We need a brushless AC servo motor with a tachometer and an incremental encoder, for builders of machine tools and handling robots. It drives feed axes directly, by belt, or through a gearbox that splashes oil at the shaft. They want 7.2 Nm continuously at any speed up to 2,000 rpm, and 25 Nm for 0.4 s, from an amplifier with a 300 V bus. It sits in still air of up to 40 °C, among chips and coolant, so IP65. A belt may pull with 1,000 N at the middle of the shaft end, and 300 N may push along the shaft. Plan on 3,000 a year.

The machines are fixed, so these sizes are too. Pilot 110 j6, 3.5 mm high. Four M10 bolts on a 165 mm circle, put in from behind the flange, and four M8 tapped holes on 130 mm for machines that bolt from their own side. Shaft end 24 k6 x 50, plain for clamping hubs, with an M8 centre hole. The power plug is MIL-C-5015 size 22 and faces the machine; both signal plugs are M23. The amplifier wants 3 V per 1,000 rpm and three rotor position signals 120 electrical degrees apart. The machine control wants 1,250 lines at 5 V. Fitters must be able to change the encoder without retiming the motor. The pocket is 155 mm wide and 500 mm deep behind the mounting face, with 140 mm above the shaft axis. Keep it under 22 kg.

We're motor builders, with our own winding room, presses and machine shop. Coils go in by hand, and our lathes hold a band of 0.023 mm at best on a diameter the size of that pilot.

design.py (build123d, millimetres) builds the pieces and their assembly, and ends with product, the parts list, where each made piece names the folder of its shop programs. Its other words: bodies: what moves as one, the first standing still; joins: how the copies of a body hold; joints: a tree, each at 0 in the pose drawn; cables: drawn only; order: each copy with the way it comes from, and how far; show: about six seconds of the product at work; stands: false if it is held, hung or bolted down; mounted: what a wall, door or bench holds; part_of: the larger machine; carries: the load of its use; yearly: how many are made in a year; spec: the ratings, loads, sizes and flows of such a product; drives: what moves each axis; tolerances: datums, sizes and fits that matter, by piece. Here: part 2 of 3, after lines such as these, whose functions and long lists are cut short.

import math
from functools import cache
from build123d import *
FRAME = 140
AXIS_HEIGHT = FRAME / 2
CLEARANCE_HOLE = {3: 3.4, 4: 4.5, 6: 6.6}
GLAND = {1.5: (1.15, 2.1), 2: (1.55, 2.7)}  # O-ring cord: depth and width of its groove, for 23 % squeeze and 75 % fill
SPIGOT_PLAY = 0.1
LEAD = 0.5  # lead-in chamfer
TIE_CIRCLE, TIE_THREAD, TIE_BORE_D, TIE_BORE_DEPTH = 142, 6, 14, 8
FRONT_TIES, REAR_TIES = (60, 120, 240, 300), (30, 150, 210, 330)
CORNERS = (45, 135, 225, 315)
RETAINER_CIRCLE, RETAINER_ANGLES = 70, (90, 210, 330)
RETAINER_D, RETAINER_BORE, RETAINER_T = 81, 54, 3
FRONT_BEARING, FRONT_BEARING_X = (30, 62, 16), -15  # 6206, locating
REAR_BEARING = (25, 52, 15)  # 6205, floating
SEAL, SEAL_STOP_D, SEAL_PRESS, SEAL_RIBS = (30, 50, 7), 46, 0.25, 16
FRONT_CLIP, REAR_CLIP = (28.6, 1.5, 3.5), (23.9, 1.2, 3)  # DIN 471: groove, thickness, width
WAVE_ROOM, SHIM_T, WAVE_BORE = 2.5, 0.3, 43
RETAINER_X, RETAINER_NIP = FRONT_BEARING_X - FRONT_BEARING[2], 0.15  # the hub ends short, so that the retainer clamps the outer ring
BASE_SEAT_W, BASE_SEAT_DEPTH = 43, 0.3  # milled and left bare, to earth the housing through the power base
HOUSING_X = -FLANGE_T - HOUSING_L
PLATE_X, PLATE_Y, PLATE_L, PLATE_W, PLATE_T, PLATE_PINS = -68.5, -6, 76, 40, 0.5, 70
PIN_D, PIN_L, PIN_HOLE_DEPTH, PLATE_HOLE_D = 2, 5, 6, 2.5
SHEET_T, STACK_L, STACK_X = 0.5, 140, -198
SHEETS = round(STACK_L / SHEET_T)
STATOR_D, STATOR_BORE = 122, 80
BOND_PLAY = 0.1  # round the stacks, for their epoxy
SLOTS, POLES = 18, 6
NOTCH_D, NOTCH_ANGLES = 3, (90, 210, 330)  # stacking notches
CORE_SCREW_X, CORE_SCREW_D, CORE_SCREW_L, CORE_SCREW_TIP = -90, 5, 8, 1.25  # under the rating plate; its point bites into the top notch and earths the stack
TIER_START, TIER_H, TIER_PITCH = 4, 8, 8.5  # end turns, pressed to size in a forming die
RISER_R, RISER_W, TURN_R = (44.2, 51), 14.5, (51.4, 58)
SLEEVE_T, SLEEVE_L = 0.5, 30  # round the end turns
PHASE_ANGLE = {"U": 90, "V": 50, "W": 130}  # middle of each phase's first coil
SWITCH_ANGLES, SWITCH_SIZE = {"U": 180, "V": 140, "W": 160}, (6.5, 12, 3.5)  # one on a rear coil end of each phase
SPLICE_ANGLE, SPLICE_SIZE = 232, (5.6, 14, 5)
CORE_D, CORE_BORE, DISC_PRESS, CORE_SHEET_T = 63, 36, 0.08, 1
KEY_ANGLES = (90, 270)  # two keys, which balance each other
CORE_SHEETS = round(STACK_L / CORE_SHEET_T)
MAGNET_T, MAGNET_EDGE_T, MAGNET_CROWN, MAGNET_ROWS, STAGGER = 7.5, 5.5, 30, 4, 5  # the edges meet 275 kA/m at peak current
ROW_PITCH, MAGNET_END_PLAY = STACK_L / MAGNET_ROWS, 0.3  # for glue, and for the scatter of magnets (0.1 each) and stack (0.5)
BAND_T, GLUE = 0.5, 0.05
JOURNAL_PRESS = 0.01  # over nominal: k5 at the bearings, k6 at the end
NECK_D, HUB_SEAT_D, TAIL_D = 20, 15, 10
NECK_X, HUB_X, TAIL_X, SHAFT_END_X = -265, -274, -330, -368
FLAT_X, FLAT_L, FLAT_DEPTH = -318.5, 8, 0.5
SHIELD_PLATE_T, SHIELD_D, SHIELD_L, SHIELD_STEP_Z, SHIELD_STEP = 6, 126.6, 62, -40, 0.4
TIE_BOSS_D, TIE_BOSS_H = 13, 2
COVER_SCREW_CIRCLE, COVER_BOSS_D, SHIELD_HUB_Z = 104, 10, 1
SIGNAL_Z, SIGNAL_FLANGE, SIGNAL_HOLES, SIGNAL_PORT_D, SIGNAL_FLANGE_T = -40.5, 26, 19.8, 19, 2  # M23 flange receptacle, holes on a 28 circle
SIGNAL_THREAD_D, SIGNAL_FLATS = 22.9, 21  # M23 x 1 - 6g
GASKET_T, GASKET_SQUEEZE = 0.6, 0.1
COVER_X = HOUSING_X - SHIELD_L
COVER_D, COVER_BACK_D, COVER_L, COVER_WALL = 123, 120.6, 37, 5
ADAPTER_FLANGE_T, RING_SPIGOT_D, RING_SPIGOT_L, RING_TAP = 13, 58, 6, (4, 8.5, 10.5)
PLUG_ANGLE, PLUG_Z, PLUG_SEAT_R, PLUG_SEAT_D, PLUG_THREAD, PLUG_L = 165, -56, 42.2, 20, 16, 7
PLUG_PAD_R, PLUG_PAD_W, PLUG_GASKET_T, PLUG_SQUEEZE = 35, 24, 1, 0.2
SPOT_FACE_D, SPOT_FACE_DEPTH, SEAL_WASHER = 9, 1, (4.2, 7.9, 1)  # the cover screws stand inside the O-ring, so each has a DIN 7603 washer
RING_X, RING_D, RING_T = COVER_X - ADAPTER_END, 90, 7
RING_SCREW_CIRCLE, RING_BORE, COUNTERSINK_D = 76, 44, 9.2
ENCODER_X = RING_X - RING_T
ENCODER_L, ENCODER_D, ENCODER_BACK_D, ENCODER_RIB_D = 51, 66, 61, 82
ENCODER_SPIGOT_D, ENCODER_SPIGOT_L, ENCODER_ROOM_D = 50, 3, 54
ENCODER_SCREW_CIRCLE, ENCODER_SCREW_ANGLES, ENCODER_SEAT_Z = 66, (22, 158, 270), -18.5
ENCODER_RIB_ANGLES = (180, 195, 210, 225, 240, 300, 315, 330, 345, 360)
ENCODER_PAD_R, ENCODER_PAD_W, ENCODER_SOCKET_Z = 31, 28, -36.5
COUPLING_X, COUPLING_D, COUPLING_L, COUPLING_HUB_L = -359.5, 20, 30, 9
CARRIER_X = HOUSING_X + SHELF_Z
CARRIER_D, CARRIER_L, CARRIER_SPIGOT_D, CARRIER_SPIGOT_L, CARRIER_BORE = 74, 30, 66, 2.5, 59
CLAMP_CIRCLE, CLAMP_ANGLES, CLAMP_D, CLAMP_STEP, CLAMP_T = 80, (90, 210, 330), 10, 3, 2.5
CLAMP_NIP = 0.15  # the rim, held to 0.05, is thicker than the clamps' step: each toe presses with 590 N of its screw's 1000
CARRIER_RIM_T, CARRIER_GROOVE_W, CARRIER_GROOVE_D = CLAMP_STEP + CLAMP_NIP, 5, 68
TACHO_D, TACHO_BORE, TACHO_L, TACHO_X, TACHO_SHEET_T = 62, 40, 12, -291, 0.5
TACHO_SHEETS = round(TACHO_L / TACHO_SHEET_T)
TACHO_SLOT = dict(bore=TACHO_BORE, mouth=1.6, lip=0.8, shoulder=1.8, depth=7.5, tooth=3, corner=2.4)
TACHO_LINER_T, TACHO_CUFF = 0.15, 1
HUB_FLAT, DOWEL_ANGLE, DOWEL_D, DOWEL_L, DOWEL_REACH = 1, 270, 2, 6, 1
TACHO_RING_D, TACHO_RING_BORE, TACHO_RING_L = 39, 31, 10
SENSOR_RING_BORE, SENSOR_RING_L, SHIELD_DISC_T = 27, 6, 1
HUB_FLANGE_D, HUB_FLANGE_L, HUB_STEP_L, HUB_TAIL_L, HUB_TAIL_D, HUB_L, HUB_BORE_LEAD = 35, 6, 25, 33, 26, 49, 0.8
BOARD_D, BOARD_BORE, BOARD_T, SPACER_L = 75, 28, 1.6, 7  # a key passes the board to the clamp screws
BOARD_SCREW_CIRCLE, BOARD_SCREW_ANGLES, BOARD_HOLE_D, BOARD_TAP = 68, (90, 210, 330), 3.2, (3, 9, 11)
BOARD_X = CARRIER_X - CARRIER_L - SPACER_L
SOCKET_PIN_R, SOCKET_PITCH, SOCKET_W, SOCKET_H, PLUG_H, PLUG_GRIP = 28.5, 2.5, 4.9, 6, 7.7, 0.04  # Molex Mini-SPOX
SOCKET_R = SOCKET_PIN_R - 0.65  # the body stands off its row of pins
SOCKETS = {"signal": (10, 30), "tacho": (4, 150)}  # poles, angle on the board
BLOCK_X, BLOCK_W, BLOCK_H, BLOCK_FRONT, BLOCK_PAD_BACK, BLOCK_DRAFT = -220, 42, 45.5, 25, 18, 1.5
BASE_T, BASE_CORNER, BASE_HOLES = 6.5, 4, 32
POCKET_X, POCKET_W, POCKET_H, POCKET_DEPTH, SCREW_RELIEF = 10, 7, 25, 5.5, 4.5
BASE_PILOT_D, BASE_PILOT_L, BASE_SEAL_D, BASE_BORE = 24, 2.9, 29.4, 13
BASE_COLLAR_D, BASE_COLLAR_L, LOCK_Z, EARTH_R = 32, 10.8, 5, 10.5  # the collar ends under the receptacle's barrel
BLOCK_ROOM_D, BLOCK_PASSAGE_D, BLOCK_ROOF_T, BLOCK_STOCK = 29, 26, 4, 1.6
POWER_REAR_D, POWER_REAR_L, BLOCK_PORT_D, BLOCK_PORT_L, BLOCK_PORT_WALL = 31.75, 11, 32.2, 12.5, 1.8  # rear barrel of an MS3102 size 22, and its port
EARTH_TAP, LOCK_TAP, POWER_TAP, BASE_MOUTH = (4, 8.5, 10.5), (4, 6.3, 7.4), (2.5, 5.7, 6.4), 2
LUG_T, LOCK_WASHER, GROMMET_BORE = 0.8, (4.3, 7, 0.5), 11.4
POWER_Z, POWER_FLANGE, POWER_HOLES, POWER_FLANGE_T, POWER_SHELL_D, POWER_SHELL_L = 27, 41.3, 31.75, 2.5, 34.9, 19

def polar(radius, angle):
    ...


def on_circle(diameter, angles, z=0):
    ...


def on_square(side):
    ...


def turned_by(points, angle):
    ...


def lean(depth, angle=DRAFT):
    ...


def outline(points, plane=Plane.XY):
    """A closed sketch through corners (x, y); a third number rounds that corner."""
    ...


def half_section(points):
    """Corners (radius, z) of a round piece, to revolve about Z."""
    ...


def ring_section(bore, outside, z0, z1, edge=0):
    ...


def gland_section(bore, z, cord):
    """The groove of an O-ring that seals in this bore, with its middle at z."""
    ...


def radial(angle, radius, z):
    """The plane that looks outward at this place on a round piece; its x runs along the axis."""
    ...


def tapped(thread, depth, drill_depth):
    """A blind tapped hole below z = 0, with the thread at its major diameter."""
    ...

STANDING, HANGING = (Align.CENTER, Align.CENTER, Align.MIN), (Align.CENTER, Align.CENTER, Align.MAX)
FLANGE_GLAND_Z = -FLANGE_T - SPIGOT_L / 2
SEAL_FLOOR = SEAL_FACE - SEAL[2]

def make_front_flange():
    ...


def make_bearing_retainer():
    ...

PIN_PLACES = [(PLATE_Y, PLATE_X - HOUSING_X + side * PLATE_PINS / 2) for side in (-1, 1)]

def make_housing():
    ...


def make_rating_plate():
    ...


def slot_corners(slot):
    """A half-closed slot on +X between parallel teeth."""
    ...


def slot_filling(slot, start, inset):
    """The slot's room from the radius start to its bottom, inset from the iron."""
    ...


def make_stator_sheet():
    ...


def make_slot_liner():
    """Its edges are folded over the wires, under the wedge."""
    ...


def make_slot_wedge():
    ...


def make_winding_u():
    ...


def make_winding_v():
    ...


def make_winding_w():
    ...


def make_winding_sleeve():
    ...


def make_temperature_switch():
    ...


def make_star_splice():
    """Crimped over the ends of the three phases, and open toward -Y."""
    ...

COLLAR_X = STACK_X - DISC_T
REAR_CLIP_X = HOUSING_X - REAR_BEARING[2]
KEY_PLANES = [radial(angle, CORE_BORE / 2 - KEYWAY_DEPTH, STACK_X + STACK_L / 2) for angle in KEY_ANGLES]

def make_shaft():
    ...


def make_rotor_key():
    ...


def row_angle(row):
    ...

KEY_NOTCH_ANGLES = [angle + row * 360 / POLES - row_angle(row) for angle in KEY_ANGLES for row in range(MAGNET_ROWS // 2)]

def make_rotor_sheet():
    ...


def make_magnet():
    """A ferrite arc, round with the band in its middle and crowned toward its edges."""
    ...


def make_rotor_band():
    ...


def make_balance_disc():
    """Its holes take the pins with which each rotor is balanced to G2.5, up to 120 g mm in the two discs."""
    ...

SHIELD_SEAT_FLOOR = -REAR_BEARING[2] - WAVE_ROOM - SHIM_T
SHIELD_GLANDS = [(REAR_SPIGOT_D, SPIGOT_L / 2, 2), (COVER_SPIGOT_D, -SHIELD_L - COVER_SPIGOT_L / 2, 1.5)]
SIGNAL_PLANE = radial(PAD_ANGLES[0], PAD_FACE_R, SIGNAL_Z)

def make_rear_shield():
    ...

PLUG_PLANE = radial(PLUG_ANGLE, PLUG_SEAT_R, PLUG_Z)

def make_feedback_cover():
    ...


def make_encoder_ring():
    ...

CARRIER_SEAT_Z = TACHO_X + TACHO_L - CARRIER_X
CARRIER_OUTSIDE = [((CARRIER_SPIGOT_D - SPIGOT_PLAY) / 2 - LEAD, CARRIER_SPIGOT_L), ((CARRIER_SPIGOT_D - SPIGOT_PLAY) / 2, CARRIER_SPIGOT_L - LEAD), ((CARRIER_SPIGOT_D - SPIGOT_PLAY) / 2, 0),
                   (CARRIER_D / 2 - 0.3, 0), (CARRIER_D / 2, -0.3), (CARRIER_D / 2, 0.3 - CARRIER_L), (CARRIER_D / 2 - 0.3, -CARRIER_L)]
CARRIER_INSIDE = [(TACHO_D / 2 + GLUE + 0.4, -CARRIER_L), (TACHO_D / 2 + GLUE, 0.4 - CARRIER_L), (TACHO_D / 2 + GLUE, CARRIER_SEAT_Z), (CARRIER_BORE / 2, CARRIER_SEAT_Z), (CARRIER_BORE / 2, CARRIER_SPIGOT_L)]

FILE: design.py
HUB_OUTSIDE = [(HUB_TAIL_D / 2 - LEAD, -HUB_L), (HUB_TAIL_D / 2, LEAD - HUB_L), (HUB_TAIL_D / 2, -HUB_TAIL_L), (SENSOR_RING_BORE / 2 - GLUE, 0.8 - HUB_TAIL_L), (SENSOR_RING_BORE / 2 - GLUE, -HUB_STEP_L),
               (TACHO_RING_BORE / 2 - LEAD, -HUB_STEP_L), (TACHO_RING_BORE / 2 - GLUE, LEAD - HUB_STEP_L), (TACHO_RING_BORE / 2 - GLUE, -HUB_FLANGE_L), (HUB_FLANGE_D / 2 - 0.3, -HUB_FLANGE_L),
               (HUB_FLANGE_D / 2, 0.3 - HUB_FLANGE_L), (HUB_FLANGE_D / 2, -LEAD), (HUB_FLANGE_D / 2 - LEAD, 0)]

DOWEL_Z = CARRIER_SEAT_Z - TACHO_L / 2
HUB_FLATS = [(TACHO_RING_BORE / 2 - HUB_FLAT - GLUE, -HUB_FLANGE_L), (SENSOR_RING_BORE / 2 - HUB_FLAT - GLUE, -HUB_STEP_L - SHIELD_DISC_T / 2)]  # height, and the z at which each ends


def make_tacho_carrier():
    with BuildPart() as carrier:
        revolve(half_section(CARRIER_OUTSIDE + CARRIER_INSIDE), Axis.Z)
        revolve(ring_section(CARRIER_GROOVE_D, CARRIER_D + 1, -CARRIER_RIM_T - CARRIER_GROOVE_W, -CARRIER_RIM_T), Axis.Z, mode=Mode.SUBTRACT)
        with Locations(*[Location(p, (180, 0, 0)) for p in on_circle(BOARD_SCREW_CIRCLE, BOARD_SCREW_ANGLES, -CARRIER_L)]):
            add(tapped(*BOARD_TAP), mode=Mode.SUBTRACT)
        with Locations(radial(DOWEL_ANGLE, 0, DOWEL_Z)):
            Cylinder(DOWEL_D / 2, CARRIER_D, align=STANDING, mode=Mode.SUBTRACT)
    return carrier.part


def make_tacho_hub():
    with BuildPart() as hub:
        revolve(half_section([*HUB_OUTSIDE, (HUB_SEAT_D / 2 + HUB_BORE_LEAD, 0), (HUB_SEAT_D / 2, -HUB_BORE_LEAD), (HUB_SEAT_D / 2, -HUB_L)]), Axis.Z)
        for height, end in HUB_FLATS:
            with Locations((0, height, end)):
                Box(HUB_FLANGE_D, 2 * HUB_FLAT, HUB_L, align=(Align.CENTER, Align.MIN, Align.MAX), mode=Mode.SUBTRACT)
        with Locations(radial(90, 0, FLAT_X - HUB_X)):
            Cylinder(4 / 2, HUB_TAIL_D, align=STANDING, mode=Mode.SUBTRACT)
    return hub.part


def dowel_notch_corners():
    half, floor, mouth = DOWEL_D / 2 + GLUE, TACHO_D / 2 - DOWEL_REACH - 0.3, TACHO_D / 2 + 0.5
    return turned_by([(mouth, -half, 0.3), (mouth, half, 0.3), (floor, half, 0.3), (floor, -half, 0.3)], DOWEL_ANGLE)


def make_tacho_sheet():
    with BuildPart() as sheet:
        with BuildSketch():
            Circle(TACHO_D / 2)
            Circle(TACHO_BORE / 2, mode=Mode.SUBTRACT)
            with PolarLocations(0, SLOTS):
                add(outline(slot_corners(TACHO_SLOT)), mode=Mode.SUBTRACT)
            add(outline(dowel_notch_corners()), mode=Mode.SUBTRACT)
        extrude(amount=TACHO_SHEET_T)
    return sheet.part


TACHO_LINER_R = TACHO_BORE / 2 + TACHO_SLOT["shoulder"] + 0.4


def make_tacho_liner():
    with BuildPart() as liner:
        with BuildSketch(Plane.XY.offset(-TACHO_CUFF)):
            add(outline(slot_filling(TACHO_SLOT, TACHO_LINER_R, 0.02)))
            add(outline(slot_filling(TACHO_SLOT, TACHO_LINER_R - 1, 0.02 + TACHO_LINER_T)), mode=Mode.SUBTRACT)
        extrude(amount=TACHO_L + 2 * TACHO_CUFF)
    return liner.part


def make_tacho_winding():
    inner, outer, gap, height = TACHO_BORE / 2 + 1.5, CARRIER_BORE / 2 - 1, TACHO_CUFF + 0.5, 5.5
    with BuildPart() as winding:
        with BuildSketch(Plane.XY.offset(-gap - height / 2)):
            with PolarLocations(0, SLOTS):
                add(outline(slot_filling(TACHO_SLOT, TACHO_LINER_R + 0.5, 0.04 + TACHO_LINER_T)))
        extrude(amount=TACHO_L + 2 * gap + height)
        for z in (-gap - height, TACHO_L + gap):
            revolve(half_section([(inner, z, 2), (outer, z, 2), (outer, z + height, 2), (inner, z + height, 2)]), Axis.Z)
    return winding.part


def plain_ring(bore, outside, length, edge=0):
    with BuildPart() as ring:
        revolve(ring_section(bore, outside, 0, length, edge), Axis.Z)
    return ring.part


def magnet_ring(bore, length):
    """With a flat in its bore, by which it is magnetised and fitted."""
    with BuildPart() as ring:
        revolve(ring_section(bore, TACHO_RING_D, 0, length, 0.4), Axis.Z)
        with Locations((0, bore / 2 - HUB_FLAT)):
            Box(bore / 2, 2 * HUB_FLAT, length, align=(Align.CENTER, Align.MIN, Align.MIN))
    return ring.part


def make_tacho_magnet():
    return magnet_ring(TACHO_RING_BORE, TACHO_RING_L)


def make_sensor_magnet():
    return magnet_ring(SENSOR_RING_BORE, SENSOR_RING_L)


def make_shield_disc():
    return plain_ring(SENSOR_RING_BORE + 0.2, TACHO_RING_D, SHIELD_DISC_T)


def make_spacer():
    return plain_ring(BOARD_HOLE_D, 6, SPACER_L)


def make_servo_clamp():
    """Its toe, toward -X, bears on the carrier's rim; the screw tips it until the far edge of its heel meets the shelf."""
    with BuildPart() as clamp:
        Cylinder(CLAMP_D / 2, CLAMP_STEP + CLAMP_T, align=STANDING)
        with Locations((CARRIER_D / 2 - CLAMP_CIRCLE / 2 + 0.2, 0)):
            Box(CLAMP_D, CLAMP_D, CLAMP_STEP, align=(Align.MAX, Align.CENTER, Align.MIN), mode=Mode.SUBTRACT)
        Hole(3.2 / 2)
    return clamp.part


def make_sensor_board():
    with BuildPart() as board:
        with BuildSketch():
            Circle(BOARD_D / 2)
            Circle(BOARD_BORE / 2, mode=Mode.SUBTRACT)
            with Locations(*on_circle(BOARD_SCREW_CIRCLE, BOARD_SCREW_ANGLES)):
                Circle(BOARD_HOLE_D / 2, mode=Mode.SUBTRACT)
        extrude(amount=BOARD_T)
    return board.part


def board_socket(poles):
    length = (poles + 1) * SOCKET_PITCH
    with BuildPart() as socket:
        Box(SOCKET_W, length, SOCKET_H, align=STANDING)
        with Locations((0, 0, 2)):
            Box(SOCKET_W - 1.55, length - 1.6, SOCKET_H, align=STANDING, mode=Mode.SUBTRACT)
            with Locations((SOCKET_W / 2, length / 2 - SOCKET_PITCH)):  # key slot
                Box(2, 1.4, SOCKET_H, align=STANDING, mode=Mode.SUBTRACT)
    return socket.part


def board_plug(poles):
    length = (poles + 1) * SOCKET_PITCH
    with BuildPart() as plug:
        Box(SOCKET_W - 1.55 + PLUG_GRIP, length - 1.6, PLUG_H, align=STANDING)
        with Locations((SOCKET_W / 2 - 0.8, length / 2 - SOCKET_PITCH)):  # key
            Box(1.4, 1.2, PLUG_H, align=STANDING)
    return plug.part


# ---------------------------------------------------------------- power connection, about the block's upright axis

BASE_COLLAR_R = (BASE_COLLAR_D - SPIGOT_PLAY) / 2
BASE_COLLAR = [(BASE_COLLAR_R - LEAD, BASE_T + BASE_COLLAR_L), (BASE_COLLAR_R, BASE_T + BASE_COLLAR_L - LEAD), (BASE_COLLAR_R, BASE_T)]
BASE_PILOT = [(BASE_PILOT_D / 2 - 0.05 - LEAD, -BASE_PILOT_L), (BASE_PILOT_D / 2 - 0.05, LEAD - BASE_PILOT_L), (BASE_PILOT_D / 2 - 0.05, 0)]
BASE_GLAND_Z = BASE_T + BASE_COLLAR_L - 2
BLOCK_SEAT_L = BASE_COLLAR_L + 0.5
POWER_PLANE = Plane((BLOCK_FRONT, 0, POWER_Z), x_dir=(0, 1, 0), z_dir=(1, 0, 0))


def make_power_base():
    with BuildPart() as base:
        with BuildSketch():
            RectangleRounded(BLOCK_W, BLOCK_W, BASE_CORNER)
        extrude(amount=BASE_T)
        revolve(half_section([(0, BASE_COLLAR[0][1]), *BASE_COLLAR, *BASE_PILOT[::-1], (0, -BASE_PILOT_L)]), Axis.Z)
        revolve(gland_section(BASE_COLLAR_D, BASE_GLAND_Z, 1.5), Axis.Z, mode=Mode.SUBTRACT)
        revolve(half_section([(0, -BASE_PILOT_L), (BASE_BORE / 2 + BASE_MOUTH, -BASE_PILOT_L), (BASE_BORE / 2, BASE_MOUTH - BASE_PILOT_L), (BASE_BORE / 2, BASE_COLLAR[0][1] - LEAD),
                              (BASE_BORE / 2 + LEAD, BASE_COLLAR[0][1]), (0, BASE_COLLAR[0][1])]), Axis.Z, mode=Mode.SUBTRACT)
        with Locations(*on_square(BASE_HOLES)):
            Hole(CLEARANCE_HOLE[4] / 2)
        with Locations(radial(180, BASE_COLLAR_D / 2, BASE_T + LOCK_Z)):  # lock screw, blind because it lies outside the O-ring
            add(tapped(*LOCK_TAP), mode=Mode.SUBTRACT)
        with Locations((0, EARTH_R, BASE_T + BASE_COLLAR_L)):  # earth screw
            add(tapped(*EARTH_TAP), mode=Mode.SUBTRACT)
    return base.part


@cache
def block_casting():
    """Parted at y = 0, with a core from below and one from the front."""
    half, pad_low, pad_top, front, foot = BLOCK_W / 2, POWER_Z - BLOCK_W / 2, POWER_Z + BLOCK_W / 2, BLOCK_FRONT + BLOCK_STOCK, -BLOCK_STOCK
    relief = BASE_HOLES / 2 - SCREW_RELIEF
    with BuildPart() as casting:
        side = outline([(-half, foot), (half, foot), (half, pad_low), (front, pad_low), (front, pad_top), (BLOCK_PAD_BACK, pad_top), (BLOCK_PAD_BACK, BLOCK_H), (-half, BLOCK_H, 2.5)], Plane.XZ)
        extrude(side, half - 0.4, both=True, taper=BLOCK_DRAFT)
        fillet(casting.edges().filter_by(GeomType.LINE).filter_by(lambda e: abs(e.center().Y) > half - 1 and e.center().Z > pad_top - 1), 2.2)
        for y in (1, -1):
            slope = lean(half + 1 - relief, BLOCK_DRAFT)
            extrude(outline([(-half - 1, y * relief), (-relief, y * relief, SCREW_RELIEF), (slope - relief, y * (half + 1)), (-half - 1, y * (half + 1))], Plane.XY.offset(foot - 1)), BLOCK_H + 4, mode=Mode.SUBTRACT)
            extrude(outline([(half + 1, y * relief), (relief, y * relief, SCREW_RELIEF), (relief - slope, y * (half + 1)), (half + 1, y * (half + 1))], Plane.XY.offset(foot - 1)), pad_low + 1 - foot, mode=Mode.SUBTRACT)
            with BuildSketch(Plane.XZ.offset(-y * half)):  # pocket over a front screw
                with Locations((POCKET_X, foot - 1)):
                    RectangleRounded(POCKET_W, POCKET_H + 1 - foot, 1, align=Align.MIN)
            extrude(amount=y * POCKET_DEPTH, taper=5, mode=Mode.SUBTRACT)
        with BuildSketch(POWER_PLANE):  # wall round the port, where it passes the pockets
            Circle(BLOCK_PORT_D / 2 + BLOCK_PORT_WALL)
        extrude(amount=POCKET_X - BLOCK_FRONT - 1)
        add(block_core_below(), mode=Mode.SUBTRACT)
        add(block_core_front(), mode=Mode.SUBTRACT)
    return casting.part


@cache
def block_core_below():
    roof = BLOCK_H - BLOCK_ROOF_T
    with BuildPart() as core:
        revolve(half_section([(0, -BLOCK_STOCK), (BLOCK_ROOM_D / 2 + 0.5, -BLOCK_STOCK), (BLOCK_ROOM_D / 2 + 0.5 - lean(roof + BLOCK_STOCK, BLOCK_DRAFT), roof, 3), (0, roof)]), Axis.Z)
    return core.part


@cache
def block_core_front():
    with BuildPart() as core:
        with BuildSketch(POWER_PLANE.offset(BLOCK_STOCK)):
            Circle(BLOCK_PASSAGE_D / 2)
        extrude(amount=-BLOCK_FRONT - BLOCK_STOCK, taper=BLOCK_DRAFT)
    return core.part


def make_power_block():
    with BuildPart() as block:
        add(block_casting())
        split(bisect_by=Plane.XY)
        split(bisect_by=POWER_PLANE, keep=Keep.BOTTOM)
        revolve(half_section([(0, 0), (BASE_COLLAR_D / 2 + LEAD, 0), (BASE_COLLAR_D / 2, LEAD), (BASE_COLLAR_D / 2, BLOCK_SEAT_L), (0, BLOCK_SEAT_L)]), Axis.Z, mode=Mode.SUBTRACT)
        with Locations(POWER_PLANE):
            Cylinder(BLOCK_PORT_D / 2, BLOCK_PORT_L, align=HANGING, mode=Mode.SUBTRACT)
            Cone(BLOCK_PORT_D / 2, BLOCK_PORT_D / 2 + LEAD, LEAD, align=HANGING, mode=Mode.SUBTRACT)
            with Locations(*on_square(POWER_HOLES)):
                add(tapped(*POWER_TAP), mode=Mode.SUBTRACT)
        with Locations(radial(180, BLOCK_W / 2, LOCK_Z)):
            CounterSinkHole(CLEARANCE_HOLE[4] / 2, COUNTERSINK_D / 2, 8, 90)
    return block.part


# ---------------------------------------------------------------- receptacles, from the underside of their flanges

def thread_ridges(diameter, z0, z1, pitch):
    count = int((z1 - z0) / pitch)
    return [point for k in range(count) for point in ((diameter / 2 - 0.45 * pitch, z0 + k * pitch), (diameter / 2, z0 + (k + 0.5) * pitch))] + [(diameter / 2 - 0.45 * pitch, z0 + count * pitch)]


def receptacle_shell(flange, holes, hole_d, flange_t, barrel, bore, rear_d, rear_l):
    top = barrel[-1][1]
    with BuildPart() as shell:
        with BuildSketch():
            RectangleRounded(flange, flange, 3)
            with Locations(*on_square(holes)):
                Circle(hole_d / 2, mode=Mode.SUBTRACT)
        extrude(amount=flange_t)
        revolve(half_section([(0, -rear_l), (rear_d / 2, -rear_l), (rear_d / 2, 1), (barrel[0][0], 1), *barrel, (0, top)]), Axis.Z)
        with Locations((0, 0, top)):
            Cylinder(bore / 2, top - 4, align=HANGING, mode=Mode.SUBTRACT)
        Hole(rear_d / 2 - 1)
        with Locations((0, -bore / 2 + 0.3, 4)):  # key
            Box(2, 1.8, top - 6, align=STANDING)
    return shell.part


def contact_insert(diameter, bore, rear_l, face, places, pin_d):
    with BuildPart() as insert:
        revolve(half_section([(0, -rear_l - 1), (diameter / 2 + 0.5, -rear_l - 1), (diameter / 2 + 0.5, -rear_l), (diameter / 2, -rear_l), (diameter / 2, 4),
                              (bore / 2 - 1.3, 4), (bore / 2 - 1.3, face), (0, face)]), Axis.Z)
        with Locations(*places):
            add(contact_pin(pin_d, -rear_l - 2, face + pin_d), mode=Mode.SUBTRACT)
    return insert.part


def contact_pin(diameter, low, high):
    """With the collar that the insert holds it by."""
    r = diameter / 2
    with BuildPart() as pin:
        revolve(half_section([(0, low), (r, low), (r, 0), (r + 0.4, 0), (r + 0.4, 2), (r, 2), (r, high, 0.9 * r), (0, high)]), Axis.Z)
    return pin.part


POWER_PINS = [(0, 0, 0), *on_circle(17, range(0, 360, 45))]
SIGNAL_PINS = [*on_circle(5, range(90, 450, 120)), *on_circle(12, range(90, 450, 40))]
POWER_CUP, SIGNAL_CUP = -POWER_REAR_L - 4, -7


def make_power_receptacle():
    top = POWER_FLANGE_T + POWER_SHELL_L
    barrel = [(POWER_SHELL_D / 2, POWER_FLANGE_T), (POWER_SHELL_D / 2, 4.5), *thread_ridges(POWER_SHELL_D, 5.5, top - 1.5, 25.4 / 18), (POWER_SHELL_D / 2 - 0.3, top - 1), (POWER_SHELL_D / 2 - 0.9, top)]
    return receptacle_shell(POWER_FLANGE, POWER_HOLES, 3, POWER_FLANGE_T, barrel, 31, POWER_REAR_D, POWER_REAR_L)


def make_feedback_receptacle():
    barrel = [(10.3, SIGNAL_FLANGE_T), (10.3, 10.5), *thread_ridges(SIGNAL_THREAD_D, 11, 19.5, 1), (10.7, 19.7)]
    return receptacle_shell(SIGNAL_FLANGE, SIGNAL_HOLES, 2.7, SIGNAL_FLANGE_T, barrel, 19.6, 18.6, 4)


def make_encoder_receptacle():
    crest = SIGNAL_THREAD_D / 2
    barrel = [(crest, SIGNAL_FLANGE_T), (crest, 8.4), (11, 8.8), (crest, 9.4), (crest, 10.6), (10.7, 11.2), (10.7, 12.4), *thread_ridges(SIGNAL_THREAD_D, 13, 23.2, 1), (10.8, 23.6)]
    with BuildPart() as shell:
        add(receptacle_shell(SIGNAL_FLANGE, SIGNAL_HOLES, 2.7, SIGNAL_FLANGE_T, barrel, 19.6, 18.6, 4))
        with Locations((0, 0, SIGNAL_FLANGE_T)), PolarLocations(SIGNAL_FLATS / 2, 4, 45):  # spanner flats
            Box(2, 12, 5.5, align=(Align.MIN, Align.CENTER, Align.MIN), mode=Mode.SUBTRACT)
    return shell.part


def gasket(flange, holes, hole_d, bore):
    with BuildPart() as sheet:
        with BuildSketch():
            RectangleRounded(flange, flange, 3)
            Circle(bore / 2, mode=Mode.SUBTRACT)
            with Locations(*on_square(holes)):
                Circle(hole_d / 2, mode=Mode.SUBTRACT)
        extrude(amount=GASKET_T)
    return sheet.part


def make_earth_lug():
    with BuildPart() as lug:
        Cylinder(3.7, LUG_T, align=STANDING)
        with Locations((5.2, 0)):
            Box(4.4, 3.4, LUG_T, align=STANDING)
        with Locations((6.2, 0)):
            Cylinder(1.7, 6, align=STANDING)
        Hole(4.3 / 2)
    return lug.part


def make_lead_grommet():
    """Lines the bore of the base, 0.3 tight, and covers both its edges."""
    inner, outer, low, top = GROMMET_BORE / 2, BASE_BORE / 2 + 0.15, -BASE_PILOT_L, BASE_T + BASE_COLLAR_L + 1
    with BuildPart() as grommet:
        revolve(half_section([(inner, top), (inner, low + 1.5), (inner + 2.5, low - 1), (outer + 3, low - 1), (outer + 3, low), (outer + BASE_MOUTH, low), (outer, low + BASE_MOUTH), (outer, top)]), Axis.Z)
    return grommet.part


# ---------------------------------------------------------------- encoder, from its mounting face

ENCODER_PLANE = radial(90, ENCODER_PAD_R, ENCODER_SOCKET_Z)
ENCODER_BEARING, ENCODER_BEARING_Z, CODE_DISC_Z, DETECTOR_Z = (10, 19, 5), (-3, -14), -19, -23

def make_encoder_case():
    back_r, rib_end = ENCODER_BACK_D / 2, 6 - ENCODER_L
    with BuildPart() as ribs:
        with BuildSketch():
            with Locations(*[Rotation(0, 0, angle) for angle in ENCODER_RIB_ANGLES]):
                Rectangle(ENCODER_RIB_D, 2.4, align=(Align.MIN, Align.CENTER))
            with Locations(*[Rotation(0, 0, angle) for angle in ENCODER_SCREW_ANGLES]):
                Rectangle(ENCODER_RIB_D, 15, align=(Align.MIN, Align.CENTER))
        extrude(amount=rib_end)
        revolve(half_section([(20, 0), (ENCODER_RIB_D / 2, 0), (ENCODER_RIB_D / 2, -2), (back_r, rib_end), (20, rib_end)]), Axis.Z, mode=Mode.INTERSECT)
    with BuildPart() as case:
        revolve(half_section([(0, ENCODER_SPIGOT_L), (ENCODER_SPIGOT_D / 2 - LEAD, ENCODER_SPIGOT_L), ((ENCODER_SPIGOT_D - SPIGOT_PLAY) / 2, ENCODER_SPIGOT_L - LEAD), ((ENCODER_SPIGOT_D - SPIGOT_PLAY) / 2, 0),
                              (ENCODER_D / 2, 0), (back_r, -ENCODER_L, 1.5), (0, -ENCODER_L)]), Axis.Z)
        add(ribs.part)
        ramp_z = ENCODER_SOCKET_Z + ENCODER_PAD_W / 2
        extrude(outline([(20, 0), (ENCODER_RIB_D / 2 - 3, 0), (ENCODER_PAD_R, ramp_z), (ENCODER_PAD_R, ramp_z - ENCODER_PAD_W), (20, ramp_z - ENCODER_PAD_W)], Plane.YZ), ENCODER_PAD_W / 2, both=True)
        with Locations(ENCODER_PLANE):
            Box(ENCODER_PAD_W, ENCODER_PAD_W, 4, align=STANDING, mode=Mode.SUBTRACT)
            Cylinder(SIGNAL_PORT_D / 2, 12, align=HANGING, mode=Mode.SUBTRACT)
            with Locations(*on_square(SIGNAL_HOLES)):
                add(tapped(2.5, 4.4, 4.6), mode=Mode.SUBTRACT)
        with Locations(*on_circle(ENCODER_SCREW_CIRCLE, ENCODER_SCREW_ANGLES, ENCODER_SEAT_Z)):
            Cylinder(3.9, ENCODER_L, align=HANGING, mode=Mode.SUBTRACT)
            Hole(CLEARANCE_HOLE[4] / 2)
        room_r, seat_r, hub_end = ENCODER_ROOM_D / 2, ENCODER_BEARING[1] / 2, ENCODER_BEARING_Z[1] - 1
        front_stop, rear_stop = ENCODER_BEARING_Z[0], ENCODER_BEARING_Z[1] + ENCODER_BEARING[2]
        revolve(half_section([  # bearing tube, room and the ledge for the detector board
            (0, ENCODER_SPIGOT_L), (seat_r, ENCODER_SPIGOT_L), (seat_r, front_stop), (seat_r - 1, front_stop), (seat_r - 1, rear_stop), (seat_r, rear_stop), (seat_r, hub_end),
            (13, hub_end), (13, -5), (room_r, -5), (room_r, DETECTOR_Z - BOARD_T),
            (room_r - 2, DETECTOR_Z - BOARD_T), (room_r - 2, 3 - ENCODER_L), (0, 3 - ENCODER_L)]), Axis.Z, mode=Mode.SUBTRACT)
        revolve(ring_section(52, 52 + 2 * GLAND[1.5][1], -GLAND[1.5][0], 0), Axis.Z, mode=Mode.SUBTRACT)
    return case.part


def make_encoder_shaft():
    r, tip = TAIL_D / 2, COUPLING_X - COUPLING_L + COUPLING_HUB_L - ENCODER_X
    front, rear = ENCODER_BEARING_Z[0] + ENCODER_BEARING[2] + 0.05, ENCODER_BEARING_Z[1] - 0.05
    with BuildPart() as shaft:
        revolve(half_section([(0, tip), (r - LEAD, tip), (r, tip - LEAD), (r, front + 1), (r + 1, front + 1), (r + 1, front), (r, front), (r, rear), (r + 1, rear), (r + 1, CODE_DISC_Z + 3),
                              (9, CODE_DISC_Z + 3), (9, CODE_DISC_Z + 1), (r, CODE_DISC_Z + 1), (r, CODE_DISC_Z - 1), (0, CODE_DISC_Z - 1)]), Axis.Z)
    return shaft.part


def make_detector_board():
    """With the fork whose lamp shines through the code disc onto the photocells."""
    with BuildPart() as board:
        Cylinder(ENCODER_ROOM_D / 2, BOARD_T, align=HANGING)
        extrude(outline([(-15, 0), (-26, 0), (-26, 10), (-15, 10), (-15, 6), (-23, 6), (-23, 3), (-15, 3)], Plane.YZ), 4, both=True)
    return board.part


def make_coupling():
    """Stainless bellows between two slit clamp hubs; the clamp screws' heads look toward +X."""
    r, bore, folds = COUPLING_D / 2, TAIL_D / 2, 4
    fold = (COUPLING_L - 2 * COUPLING_HUB_L) / folds
    waves = [(radius, COUPLING_HUB_L + (k + part) * fold) for k in range(folds) for radius, part in ((r - 2.5, 0.15), (r - 0.4, 0.35), (r - 0.4, 0.65), (r - 2.5, 0.85))]
    with BuildPart() as coupling:
        revolve(half_section([(bore + 0.3, 0), (r, 0), (r, COUPLING_HUB_L), (r - 2.5, COUPLING_HUB_L), *waves, (r - 2.5, COUPLING_L - COUPLING_HUB_L), (r, COUPLING_L - COUPLING_HUB_L), (r, COUPLING_L),
                              (bore + 0.3, COUPLING_L), (bore, COUPLING_L - 0.3), (bore, COUPLING_L - COUPLING_HUB_L), (r - 2.8, COUPLING_L - COUPLING_HUB_L), (r - 2.8, COUPLING_HUB_L), (bore, COUPLING_HUB_L), (bore, 0.3)]), Axis.Z)
        for z in (COUPLING_HUB_L / 2, COUPLING_L - COUPLING_HUB_L / 2):
            with Locations((0, r, z)):
                Box(1, COUPLING_D - TAIL_D + 1, COUPLING_HUB_L, mode=Mode.SUBTRACT)
            with Locations(Plane((3, 7.3, z), z_dir=(1, 0, 0))):
                Cylinder(2.5, r, align=STANDING, mode=Mode.SUBTRACT)
                add(socket_screw(2.5, 8))
    return coupling.part


# ---------------------------------------------------------------- standard parts

@cache
def socket_screw(d, length):
    """ISO 4762."""
    head, key = {2.5: (4.5, 2), 3: (5.5, 2.5), 4: (7, 3), 6: (10, 5)}[d]
    with BuildPart() as screw:
        revolve(half_section([(0, d), (0.45 * head, d), (head / 2, 0.9 * d), (head / 2, 0), (d / 2, 0), (d / 2, 0.1 * d - length), (0.4 * d, -length), (0, -length)]), Axis.Z)
        with BuildSketch(Plane.XY.offset(d)):
            RegularPolygon(key / 2, 6, major_radius=False)
        extrude(amount=-0.55 * d, mode=Mode.SUBTRACT)
    return screw.part


def countersunk_screw(length):
    """ISO 10642 M4."""
    with BuildPart() as screw:
        revolve(half_section([(0, 0), (4.48, 0), (2, -2.48), (2, 0.4 - length), (1.6, -length), (0, -length)]), Axis.Z)
        with BuildSketch():
            RegularPolygon(2.5 / 2, 6, major_radius=False)
        extrude(amount=-1.76, mode=Mode.SUBTRACT)
    return screw.part


def make_pan_screw():
    """ISO 7045 M2.5 x 6."""
    with BuildPart() as screw:
        revolve(half_section([(0, 2.1), (1.45, 2.1), (2.2, 1.6), (2.5, 0.9), (2.5, 0), (1.25, 0), (1.25, -5.7), (0.95, -6), (0, -6)]), Axis.Z)
        with Locations((0, 0, 2.1)), PolarLocations(0, 2, 0, 180):
            Box(2.6, 0.6, 1.2, align=HANGING, mode=Mode.SUBTRACT)
    return screw.part


def make_set_screw():
    """ISO 4026 M4 x 6."""
    with BuildPart() as screw:
        revolve(half_section([(0, 0), (2, 0), (2, -5.52), (1.55, -6), (0, -6)]), Axis.Z)
        with BuildSketch():
            RegularPolygon(1, 6, major_radius=False)
        extrude(amount=-2.34, mode=Mode.SUBTRACT)
    return screw.part


CORE_SCREW_CONE_L = (CORE_SCREW_D - CORE_SCREW_TIP) / 2
CORE_SCREW_R = (STATOR_D - BOND_PLAY - NOTCH_D + CORE_SCREW_TIP) / 2 - 0.05  # of its tip, when its cone bears on both edges of the notch


def make_core_screw():
    """ISO 4027, from its tip."""
    with BuildPart() as screw:
        revolve(half_section([(0, 0), (CORE_SCREW_TIP / 2, 0), (CORE_SCREW_D / 2, CORE_SCREW_CONE_L), (CORE_SCREW_D / 2, CORE_SCREW_L), (0, CORE_SCREW_L)]), Axis.Z)
        with BuildSketch(Plane.XY.offset(CORE_SCREW_L)):
            RegularPolygon(2.5 / 2, 6, major_radius=False)
        extrude(amount=-3, mode=Mode.SUBTRACT)
    return screw.part


def make_grooved_pin():
    """ISO 8746, round head."""
    with BuildPart() as pin:
        revolve(half_section([(0, 1.3), (1.8, 1.3, 1.2), (1.8, 0), (PIN_D / 2, 0), (PIN_D / 2, 0.4 - PIN_L), (0.7, -PIN_L), (0, -PIN_L)]), Axis.Z)
    return pin.part


def make_tacho_dowel():
    """ISO 2338."""
    with BuildPart() as pin:
        Cylinder(DOWEL_D / 2, DOWEL_L, align=STANDING)
        chamfer(pin.edges().filter_by(GeomType.CIRCLE), 0.2)
    return pin.part


def make_access_plug():
    with BuildPart() as plug:
        revolve(half_section([(0, 3), (6, 2.8), (9.5, 2.2, 1), (9.5, 0), (PLUG_THREAD / 2, 0), (PLUG_THREAD / 2, 0.5 - PLUG_L), (PLUG_THREAD / 2 - 0.6, -PLUG_L), (0, -PLUG_L)]), Axis.Z)
        with Locations((0, 0, 3)):
            Box(11, 1.6, 2, rotation=(0, 0, 50), align=HANGING, mode=Mode.SUBTRACT)
    return plug.part


def o_ring(bore, cord):
    with BuildPart() as ring:
        Torus((bore + cord) / 2, cord / 2)
    return ring.part


def ball_radius(bore, outside):
    return 0.15 * (outside - bore)


def raceway(bore, outside, width, play):
    with BuildSketch(Plane.XZ) as race:
        with Locations(((bore + outside) / 4, width / 2)):
            Circle(ball_radius(bore, outside) + play)
    return race.sketch


def inner_ring(bore, outside, width):
    """With its nine balls and their cage."""
    pitch_d = (bore + outside) / 2
    with BuildPart() as ring:
        revolve(ring_section(bore, bore + 0.32 * (outside - bore), 0, width, 0.5), Axis.Z)
        revolve(raceway(bore, outside, width, -0.2), Axis.Z, mode=Mode.SUBTRACT)
        revolve(ring_section(pitch_d - 3, pitch_d + 3, width / 2 - 0.8, width / 2 + 0.8), Axis.Z)
        with Locations((0, 0, width / 2)), PolarLocations(pitch_d / 2, 9):
            Sphere(ball_radius(bore, outside))
    return ring.part


def outer_ring(bore, outside, width):
    """With its two seals."""
    shoulder = 0.32 * (outside - bore)
    with BuildPart() as ring:
        revolve(ring_section(outside - shoulder, outside, 0, width, 0.5), Axis.Z)
        revolve(raceway(bore, outside, width, 0.03), Axis.Z, mode=Mode.SUBTRACT)
        for z in (0.6, width - 1.6):
            revolve(ring_section(bore + shoulder + 0.2, outside - shoulder + 1, z, z + 1), Axis.Z)
    return ring.part


def circlip(groove_d, thickness, width):
    """DIN 471."""
    with BuildPart() as clip:
        with BuildSketch():
            with Locations((0, -width / 4)):
                Circle(groove_d / 2 + 0.75 * width)
            with Locations((0, groove_d / 2 + 1.8)):
                RectangleRounded(10, 5.2, 1.8)
            Circle(groove_d / 2, mode=Mode.SUBTRACT)
            Rectangle(1.6, groove_d, align=(Align.CENTER, Align.MIN), mode=Mode.SUBTRACT)
            with Locations((-2.9, groove_d / 2 + 2.2), (2.9, groove_d / 2 + 2.2)):
                Circle(1, mode=Mode.SUBTRACT)
        extrude(amount=thickness)
    return clip.part


def make_shaft_seal():
    """DIN 3760, with its open side toward the gearbox oil."""
    a, b, width = SEAL[0] / 2, (SEAL[1] + SEAL_PRESS) / 2, SEAL[2]
    with BuildPart() as seal:
        revolve(half_section([(b, 0.5), (b, width - 0.4), (b - 0.4, width), (b - 1.8, width), (b - 2, 1.8, 0.8), (a + 2.2, 1.8, 0.8), (a + 1.6, 3.6), (a + 1.6, 5.2), (a + 2.8, 5.6), (a + 2.8, 6.2),
                              (a + 0.9, 6.2), (a - 0.3, 4.6), (a + 0.7, 2), (a + 0.9, 0), (b - 0.5, 0)]), Axis.Z)
        with Locations((0, 0, 1.5)), PolarLocations(b - 1.5, SEAL_RIBS):
            Box(2.5, 0.8, 2.5, align=(Align.MAX, Align.CENTER, Align.MIN))
    return seal.part


def make_garter_spring():
    with BuildPart() as spring:
        with Locations((0, 0, 4.4)):
            Torus(SEAL[0] / 2 + 2.35, 0.75)
    return spring.part


def make_wave_washer():
    """Four waves of 180 N/mm, 3.4 high when free, drawn a little into bearing and shim."""
    thickness, press = 0.6, 0.1
    height = WAVE_ROOM + 2 * press - thickness
    rims = [Edge.make_spline([Vector(*polar(d / 2, angle), height / 2 * (1 + math.cos(math.radians(4 * angle))) - press) for angle in range(0, 360, 9)], periodic=True) for d in (WAVE_BORE + 1, REAR_BEARING[1] - 1)]
    with BuildPart() as washer:
        add(Solid.extrude(Face.make_surface_from_curves(*rims), (0, 0, thickness)))
    return washer.part


# ---------------------------------------------------------------- places in the product

def at(x, angle=0):
    """On the axis at x, turned about it."""
    return Location(Plane.YZ.offset(x).shift_origin((x, 0, AXIS_HEIGHT))) * Rot(0, 0, angle)


def spot(x, radius, angle):
    y, z = polar(radius, angle)
    return [x, round(y, 2), round(AXIS_HEIGHT + z, 2)]


def screws_at(x, diameter, angles, from_rear=False):
    return [at(x, angle) * Pos(diameter / 2, 0) * Rot(180 * from_rear, 0, 0) for angle in angles]


MAGNET_PLACES = [(row, row_angle(row) + pole * 360 / POLES) for row in range(MAGNET_ROWS) for pole in range(POLES)]
COVER_SEATS = screws_at(COVER_X - COVER_L + SPOT_FACE_DEPTH, COVER_SCREW_CIRCLE, CORNERS, True)
BASE_PLACE = Pos(BLOCK_X, 0, FRAME - BASE_SEAT_DEPTH)
BLOCK_PLACE = BASE_PLACE * Pos(0, 0, BASE_T)
LIFT = Pos(0, 0, GASKET_T - GASKET_SQUEEZE)
POWER_SEAT, FEEDBACK_SEAT, ENCODER_SEAT = BLOCK_PLACE * Location(POWER_PLANE), at(HOUSING_X) * Location(SIGNAL_PLANE), at(ENCODER_X) * Location(ENCODER_PLANE)
EARTH_PLACE = BASE_PLACE * Pos(0, EARTH_R, BASE_T + BASE_COLLAR_L) * Rot(0, 0, 200)
BOARD_PLACE = at(BOARD_X) * Rot(0, 180, 0)
SOCKET_PLACE = {name: BOARD_PLACE * Rot(0, 0, angle) * Pos(SOCKET_R, 0, BOARD_T) for name, (_, angle) in SOCKETS.items()}
HEAD_X, COIL_R = STACK_X - TIER_START - 2 * TIER_PITCH - TIER_H, sum(RISER_R) / 2  # rear face of the end turns, and the circle of the coil ends
COIL_END_X = {phase: STACK_X - TIER_START - tier * TIER_PITCH - TIER_H + 0.2 for tier, phase in enumerate(PHASE_ANGLE)}
SWITCH_PLACES = {phase: at(COIL_END_X[phase], angle) * Pos(COIL_R, 0) * Rot(180, 0, 0) for phase, angle in SWITCH_ANGLES.items()}
SPLICE_PLACE = at(HEAD_X, SPLICE_ANGLE) * Pos(TURN_R[0] + 2.8, 0) * Rot(180, 0, 0)
SHEETS_A_ROW = CORE_SHEETS // MAGNET_ROWS


def rotor_sheet_place(k):
    row, x = k // SHEETS_A_ROW, STACK_X + k * CORE_SHEET_T
    if row < MAGNET_ROWS // 2:
        return at(x, KEY_ANGLES[0] - KEY_NOTCH_ANGLES[row])
    return at(x + CORE_SHEET_T) * Rot(0, 180, 0) * Rot(0, 0, KEY_ANGLES[0] - KEY_NOTCH_ANGLES[MAGNET_ROWS - 1 - row])


if __name__ == "__main__":
    stator_sheet, rotor_sheet, tacho_sheet = make_stator_sheet(), make_rotor_sheet(), make_tacho_sheet()
    liner, wedge, magnet, disc = make_slot_liner(), make_slot_wedge(), make_magnet(), make_balance_disc()
    sleeve, switch, key, tacho_liner, lock_washer = make_winding_sleeve(), make_temperature_switch(), make_rotor_key(), make_tacho_liner(), plain_ring(*LOCK_WASHER)
    clamp, spacer, pin, pan_screw, ring_screw = make_servo_clamp(), make_spacer(), make_grooved_pin(), make_pan_screw(), countersunk_screw(14)
    signal_gasket, seal_washer = gasket(SIGNAL_FLANGE, SIGNAL_HOLES, 2.7, SIGNAL_PORT_D), plain_ring(*SEAL_WASHER)
    power_pin, feedback_pin, encoder_pin = contact_pin(2.4, POWER_CUP, 14.5), contact_pin(1.4, SIGNAL_CUP, 17), contact_pin(1.4, SIGNAL_CUP, 21)
    encoder_bearing = plain_ring(ENCODER_BEARING[0] + 0.04, *ENCODER_BEARING[1:], 0.3)
    assembly = Compound(children=[
        at(HOUSING_X) * make_housing(),  # Housing-1
        at(0) * make_front_flange(),  # Front flange-1
        at(HOUSING_X) * make_rear_shield(),  # Rear shield-1
        at(COVER_X) * make_feedback_cover(),  # Feedback cover-1
        at(RING_X) * make_encoder_ring(),  # Encoder ring-1
        Pos(PLATE_X, PLATE_Y, FRAME) * make_rating_plate(),  # Rating plate-1
        *[Pos(HOUSING_X + z, y, FRAME + PLATE_T) * pin for y, z in PIN_PLACES],  # Grooved pin
        *[place * socket_screw(6, 25) for place in screws_at(-TIE_BORE_DEPTH, TIE_CIRCLE, FRONT_TIES)],  # Flange screw
        *[place * socket_screw(6, 20) for place in screws_at(HOUSING_X - SHIELD_PLATE_T - TIE_BOSS_H, TIE_CIRCLE, REAR_TIES, True)],  # Shield screw
        *[place * seal_washer for place in COVER_SEATS],  # Sealing washer
        *[place * Pos(0, 0, SEAL_WASHER[2]) * socket_screw(4, 40) for place in COVER_SEATS],  # Cover screw
        *[place * ring_screw for place in screws_at(ENCODER_X + 0.12, RING_SCREW_CIRCLE, CORNERS, True)],  # Ring screw
        at(COVER_X) * Location(PLUG_PLANE.offset(-PLUG_SQUEEZE / 2)) * plain_ring(PLUG_THREAD, PLUG_SEAT_D - 0.5, PLUG_GASKET_T),  # Plug gasket-1
        at(COVER_X) * Location(PLUG_PLANE.offset(PLUG_GASKET_T - PLUG_SQUEEZE)) * make_access_plug(),  # Access plug-1
        at(FLANGE_GLAND_Z) * o_ring(119, 2),  # Flange O-ring-1
        at(HOUSING_X + SHIELD_GLANDS[0][1]) * o_ring(116, 2),  # Shield O-ring-1
        at(HOUSING_X + SHIELD_GLANDS[1][1]) * o_ring(115, 1.5),  # Cover O-ring-1
        at(RING_X + RING_SPIGOT_L / 2) * o_ring(55, 1.5),  # Ring O-ring-1
        at(ENCODER_X - GLAND[1.5][0] / 2) * o_ring(53, 1.5),  # Encoder O-ring-1

        *[at(STACK_X + k * SHEET_T) * stator_sheet for k in range(SHEETS)],  # Stator sheet
        *[at(STACK_X, k * 360 / SLOTS) * liner for k in range(SLOTS)],  # Slot liner
        *[at(STACK_X, k * 360 / SLOTS) * wedge for k in range(SLOTS)],  # Slot wedge
        at(STACK_X, PHASE_ANGLE["U"]) * make_winding_u(),  # Winding U-1
        at(STACK_X, PHASE_ANGLE["V"]) * make_winding_v(),  # Winding V-1
        at(STACK_X, PHASE_ANGLE["W"]) * make_winding_w(),  # Winding W-1
        *[at(x) * sleeve for x in (STACK_X - SLEEVE_L, STACK_X + STACK_L)],  # Winding sleeve
        *[place * switch for place in SWITCH_PLACES.values()],  # Temperature switch
        SPLICE_PLACE * make_star_splice(),  # Star splice-1
        at(0) * Location(radial(NOTCH_ANGLES[0], CORE_SCREW_R, CORE_SCREW_X)) * make_core_screw(),  # Core screw-1

        at(0) * make_shaft(),  # Shaft-1
        *[at(0) * Location(plane) * key for plane in KEY_PLANES],  # Rotor key
        *[at(x) * disc for x in (COLLAR_X, STACK_X + STACK_L)],  # Balance disc
        *[rotor_sheet_place(k) * rotor_sheet for k in range(CORE_SHEETS)],  # Rotor sheet
        *[at(STACK_X + row * ROW_PITCH + MAGNET_END_PLAY / 2, angle) * magnet for row, angle in MAGNET_PLACES],  # Magnet
        at(STACK_X) * make_rotor_band(),  # Rotor band-1
        at(RETAINER_X) * inner_ring(*FRONT_BEARING),  # Front bearing inner ring-1
        at(RETAINER_X) * outer_ring(*FRONT_BEARING),  # Front bearing outer ring-1
        at(FRONT_BEARING_X) * circlip(*FRONT_CLIP),  # Front circlip-1
        at(RETAINER_X - RETAINER_T) * make_bearing_retainer(),  # Bearing retainer-1
        *[place * socket_screw(4, 16) for place in screws_at(RETAINER_X - RETAINER_T, RETAINER_CIRCLE, RETAINER_ANGLES, True)],  # Retainer screw
        at(SEAL_FLOOR) * make_shaft_seal(),  # Shaft seal-1
        at(SEAL_FLOOR) * make_garter_spring(),  # Seal garter-1
        at(REAR_CLIP_X) * inner_ring(*REAR_BEARING),  # Rear bearing inner ring-1
        at(REAR_CLIP_X) * outer_ring(*REAR_BEARING),  # Rear bearing outer ring-1
        at(REAR_CLIP_X - REAR_CLIP[1]) * circlip(*REAR_CLIP),  # Rear circlip-1
        at(REAR_CLIP_X - WAVE_ROOM) * make_wave_washer(),  # Wave washer-1
        at(HOUSING_X + SHIELD_SEAT_FLOOR) * plain_ring(WAVE_BORE - 1, REAR_BEARING[1] - 0.8, SHIM_T),  # Shim-1

        at(HUB_X) * make_tacho_hub(),  # Tacho hub-1
        at(HUB_X) * Location(radial(90, HUB_SEAT_D / 2 - FLAT_DEPTH + 6, FLAT_X - HUB_X)) * make_set_screw(),  # Hub set screw-1
        at(HUB_X - HUB_FLANGE_L - TACHO_RING_L) * make_tacho_magnet(),  # Tacho magnet-1
        at(HUB_X - HUB_STEP_L - SHIELD_DISC_T) * make_shield_disc(),  # Shield disc-1
        at(HUB_X - HUB_STEP_L - SHIELD_DISC_T - SENSOR_RING_L) * make_sensor_magnet(),  # Sensor magnet-1
        at(CARRIER_X) * make_tacho_carrier(),  # Tacho carrier-1
        at(CARRIER_X) * Location(radial(DOWEL_ANGLE, TACHO_D / 2 - DOWEL_REACH, DOWEL_Z)) * make_tacho_dowel(),  # Tacho dowel-1
        *[at(TACHO_X + k * TACHO_SHEET_T) * tacho_sheet for k in range(TACHO_SHEETS)],  # Tacho sheet
        *[at(TACHO_X, k * 360 / SLOTS) * tacho_liner for k in range(SLOTS)],  # Tacho liner
        at(TACHO_X) * make_tacho_winding(),  # Tacho winding-1
        *[place * clamp for place in screws_at(CARRIER_X - CLAMP_NIP, CLAMP_CIRCLE, CLAMP_ANGLES, True)],  # Servo clamp
        *[place * socket_screw(3, 12) for place in screws_at(CARRIER_X - CARRIER_RIM_T - CLAMP_T, CLAMP_CIRCLE, CLAMP_ANGLES, True)],  # Clamp screw
        *[place * spacer for place in screws_at(BOARD_X, BOARD_SCREW_CIRCLE, BOARD_SCREW_ANGLES)],  # Spacer
        BOARD_PLACE * make_sensor_board(),  # Sensor board-1
        *[place * socket_screw(3, 16) for place in screws_at(BOARD_X - BOARD_T, BOARD_SCREW_CIRCLE, BOARD_SCREW_ANGLES, True)],  # Board screw
        SOCKET_PLACE["signal"] * board_socket(SOCKETS["signal"][0]),  # Signal socket-1
        SOCKET_PLACE["signal"] * Pos(0, 0, 2) * board_plug(SOCKETS["signal"][0]),  # Signal plug-1
        SOCKET_PLACE["tacho"] * board_socket(SOCKETS["tacho"][0]),  # Tacho socket-1
        SOCKET_PLACE["tacho"] * Pos(0, 0, 2) * board_plug(SOCKETS["tacho"][0]),  # Tacho plug-1
        *[seat * Pos(0, 0, -GASKET_SQUEEZE / 2) * signal_gasket for seat in (FEEDBACK_SEAT, ENCODER_SEAT)],  # Signal gasket
        FEEDBACK_SEAT * LIFT * make_feedback_receptacle(),  # Feedback receptacle-1
        FEEDBACK_SEAT * LIFT * contact_insert(16.6, 19.6, 4, 10, SIGNAL_PINS, 1.4),  # Feedback insert-1
        *[FEEDBACK_SEAT * LIFT * Pos(place) * feedback_pin for place in SIGNAL_PINS],  # Feedback pin
        *[FEEDBACK_SEAT * LIFT * Pos(x, y, SIGNAL_FLANGE_T) * socket_screw(2.5, 6) for x, y in on_square(SIGNAL_HOLES)],  # Feedback screw

        BASE_PLACE * make_power_base(),  # Power base-1
        BASE_PLACE * make_lead_grommet(),  # Lead grommet-1
        BASE_PLACE * Pos(0, 0, -GLAND[2][0] / 2) * o_ring(25, 2),  # Base O-ring-1
        BASE_PLACE * Pos(0, 0, BASE_GLAND_Z) * o_ring(29, 1.5),  # Collar O-ring-1
        *[BLOCK_PLACE * Pos(x, y, LOCK_WASHER[2]) * socket_screw(4, 14) for x, y in on_square(BASE_HOLES)],  # Base screw
        EARTH_PLACE * make_earth_lug(),  # Earth lug-1
        *[place * lock_washer for place in (EARTH_PLACE * Pos(0, 0, LUG_T), *[BLOCK_PLACE * Pos(x, y) for x, y in on_square(BASE_HOLES)])],  # Lock washer
        EARTH_PLACE * Pos(0, 0, LUG_T + LOCK_WASHER[2]) * socket_screw(4, 8),  # Earth screw-1
        BLOCK_PLACE * make_power_block(),  # Power block-1
        BLOCK_PLACE * Location(radial(180, BLOCK_W / 2 - 0.12, LOCK_Z)) * countersunk_screw(10),  # Lock screw-1
        POWER_SEAT * Pos(0, 0, -GASKET_SQUEEZE / 2) * gasket(POWER_FLANGE, POWER_HOLES, 3, BLOCK_PORT_D),  # Power gasket-1
        POWER_SEAT * LIFT * make_power_receptacle(),  # Power receptacle-1
        POWER_SEAT * LIFT * contact_insert(POWER_REAR_D - 2, 31, POWER_REAR_L, 6, POWER_PINS, 2.4),  # Power insert-1
        *[POWER_SEAT * LIFT * Pos(place) * power_pin for place in POWER_PINS],  # Power pin
        *[POWER_SEAT * LIFT * Pos(x, y, POWER_FLANGE_T) * socket_screw(2.5, 8) for x, y in on_square(POWER_HOLES)],  # Power screw

        at(COUPLING_X - COUPLING_L, PLUG_ANGLE) * make_coupling(),  # Coupling-1
        at(ENCODER_X) * make_encoder_case(),  # Encoder case-1
        at(ENCODER_X) * make_encoder_shaft(),  # Encoder shaft-1
        *[at(ENCODER_X + z) * encoder_bearing for z in ENCODER_BEARING_Z],  # Encoder bearing
        at(ENCODER_X + CODE_DISC_Z) * plain_ring(TAIL_D + 2 * GLUE, 44, 1),  # Encoder disc-1
        at(ENCODER_X + DETECTOR_Z) * make_detector_board(),  # Encoder detector-1
        ENCODER_SEAT * LIFT * make_encoder_receptacle(),  # Encoder receptacle-1
        ENCODER_SEAT * LIFT * contact_insert(16.6, 19.6, 4, 14, SIGNAL_PINS, 1.4),  # Encoder insert-1
        *[ENCODER_SEAT * LIFT * Pos(place) * encoder_pin for place in SIGNAL_PINS],  # Encoder pin
        *[ENCODER_SEAT * LIFT * Pos(x, y, SIGNAL_FLANGE_T) * pan_screw for x, y in on_square(SIGNAL_HOLES)],  # Pan screw
        *[place * socket_screw(4, 25) for place in screws_at(ENCODER_X + ENCODER_SEAT_Z, ENCODER_SCREW_CIRCLE, ENCODER_SCREW_ANGLES, True)],  # Encoder screw
    ])


# ---------------------------------------------------------------- product

FRONT, REAR, UP, DOWN = [1, 0, 0], [-1, 0, 0], [0, 0, 1], [0, 0, -1]
RATED_TORQUE, PEAK_TORQUE, RPM = 7.2, 25, 2000
BLACK, NICKEL = "#242426 paint", "nickel"
ENCODER = "incremental optical encoder 1250 lines 5 V 0.75 W, shaft 10, rated to 100 C"
POWER_RECEPTACLE = "box receptacle MIL-C-5015 size 22, 9 pins, 500 V 23 A, earth pin bonded to the shell"
FEEDBACK_RECEPTACLE = "flange receptacle M23 short, 12 pins, 60 V 5 A"
ENCODER_RECEPTACLE = "flange receptacle M23, 12 pins, 60 V 5 A"
MAGNET_WIRE = "enamelled copper wire 2 x 0.9 class H, motor stator winding of 6 x 23 turns, 300 V 9 A"


def copies(name, count, first=1):
    return [f"{name}-{k}" for k in range(first, count + 1)]


def outward(angle, sign=1):
    return [0, *[round(sign * v, 4) for v in polar(1, angle)]]


def put(names, way=None, travel=30, **more):
    return {"put": [names] if isinstance(names, str) else names, **({"from": way, "travel": travel} if way else {}), **more}


def stacked(name, count):
    return [put(f"{name}-1"), *[put(sheet, FRONT, 2) for sheet in copies(name, count, 2)]]


def bonded(name, count):
    return [[a, b, "glue"] for a, b in zip(copies(name, count), copies(name, count, 2))]


def made(folder, material, finish):
    return {"folder": folder, "material": material, "finish": finish}


def bought(name, finish, material=None, grams=None, **more):
    return {"bought": name, "finish": finish, **({"material": material} if material else {}), **({"grams": grams} if grams else {}), **more}


def screw(size):
    return bought(size, "blackened steel")


def seal_ring(size, rubber="NBR"):
    return bought(f"ORING {size}", "black rubber", f"rubber {rubber}")


def ground_seat(radius, z, fit):
    """A seat of the shaft, with its fit counted from the size as drawn."""
    return {"at": [radius, 0, z], "size": [round(limit - JOURNAL_PRESS, 3) for limit in fit]}


def point_on(place, x, y, z):
    return [round(v, 2) for v in (place * Pos(x, y, z)).position]


def contact(seat, place, cup):
    """The solder cup of a receptacle's pin."""
    return point_on(seat * LIFT, place[0], place[1], cup)
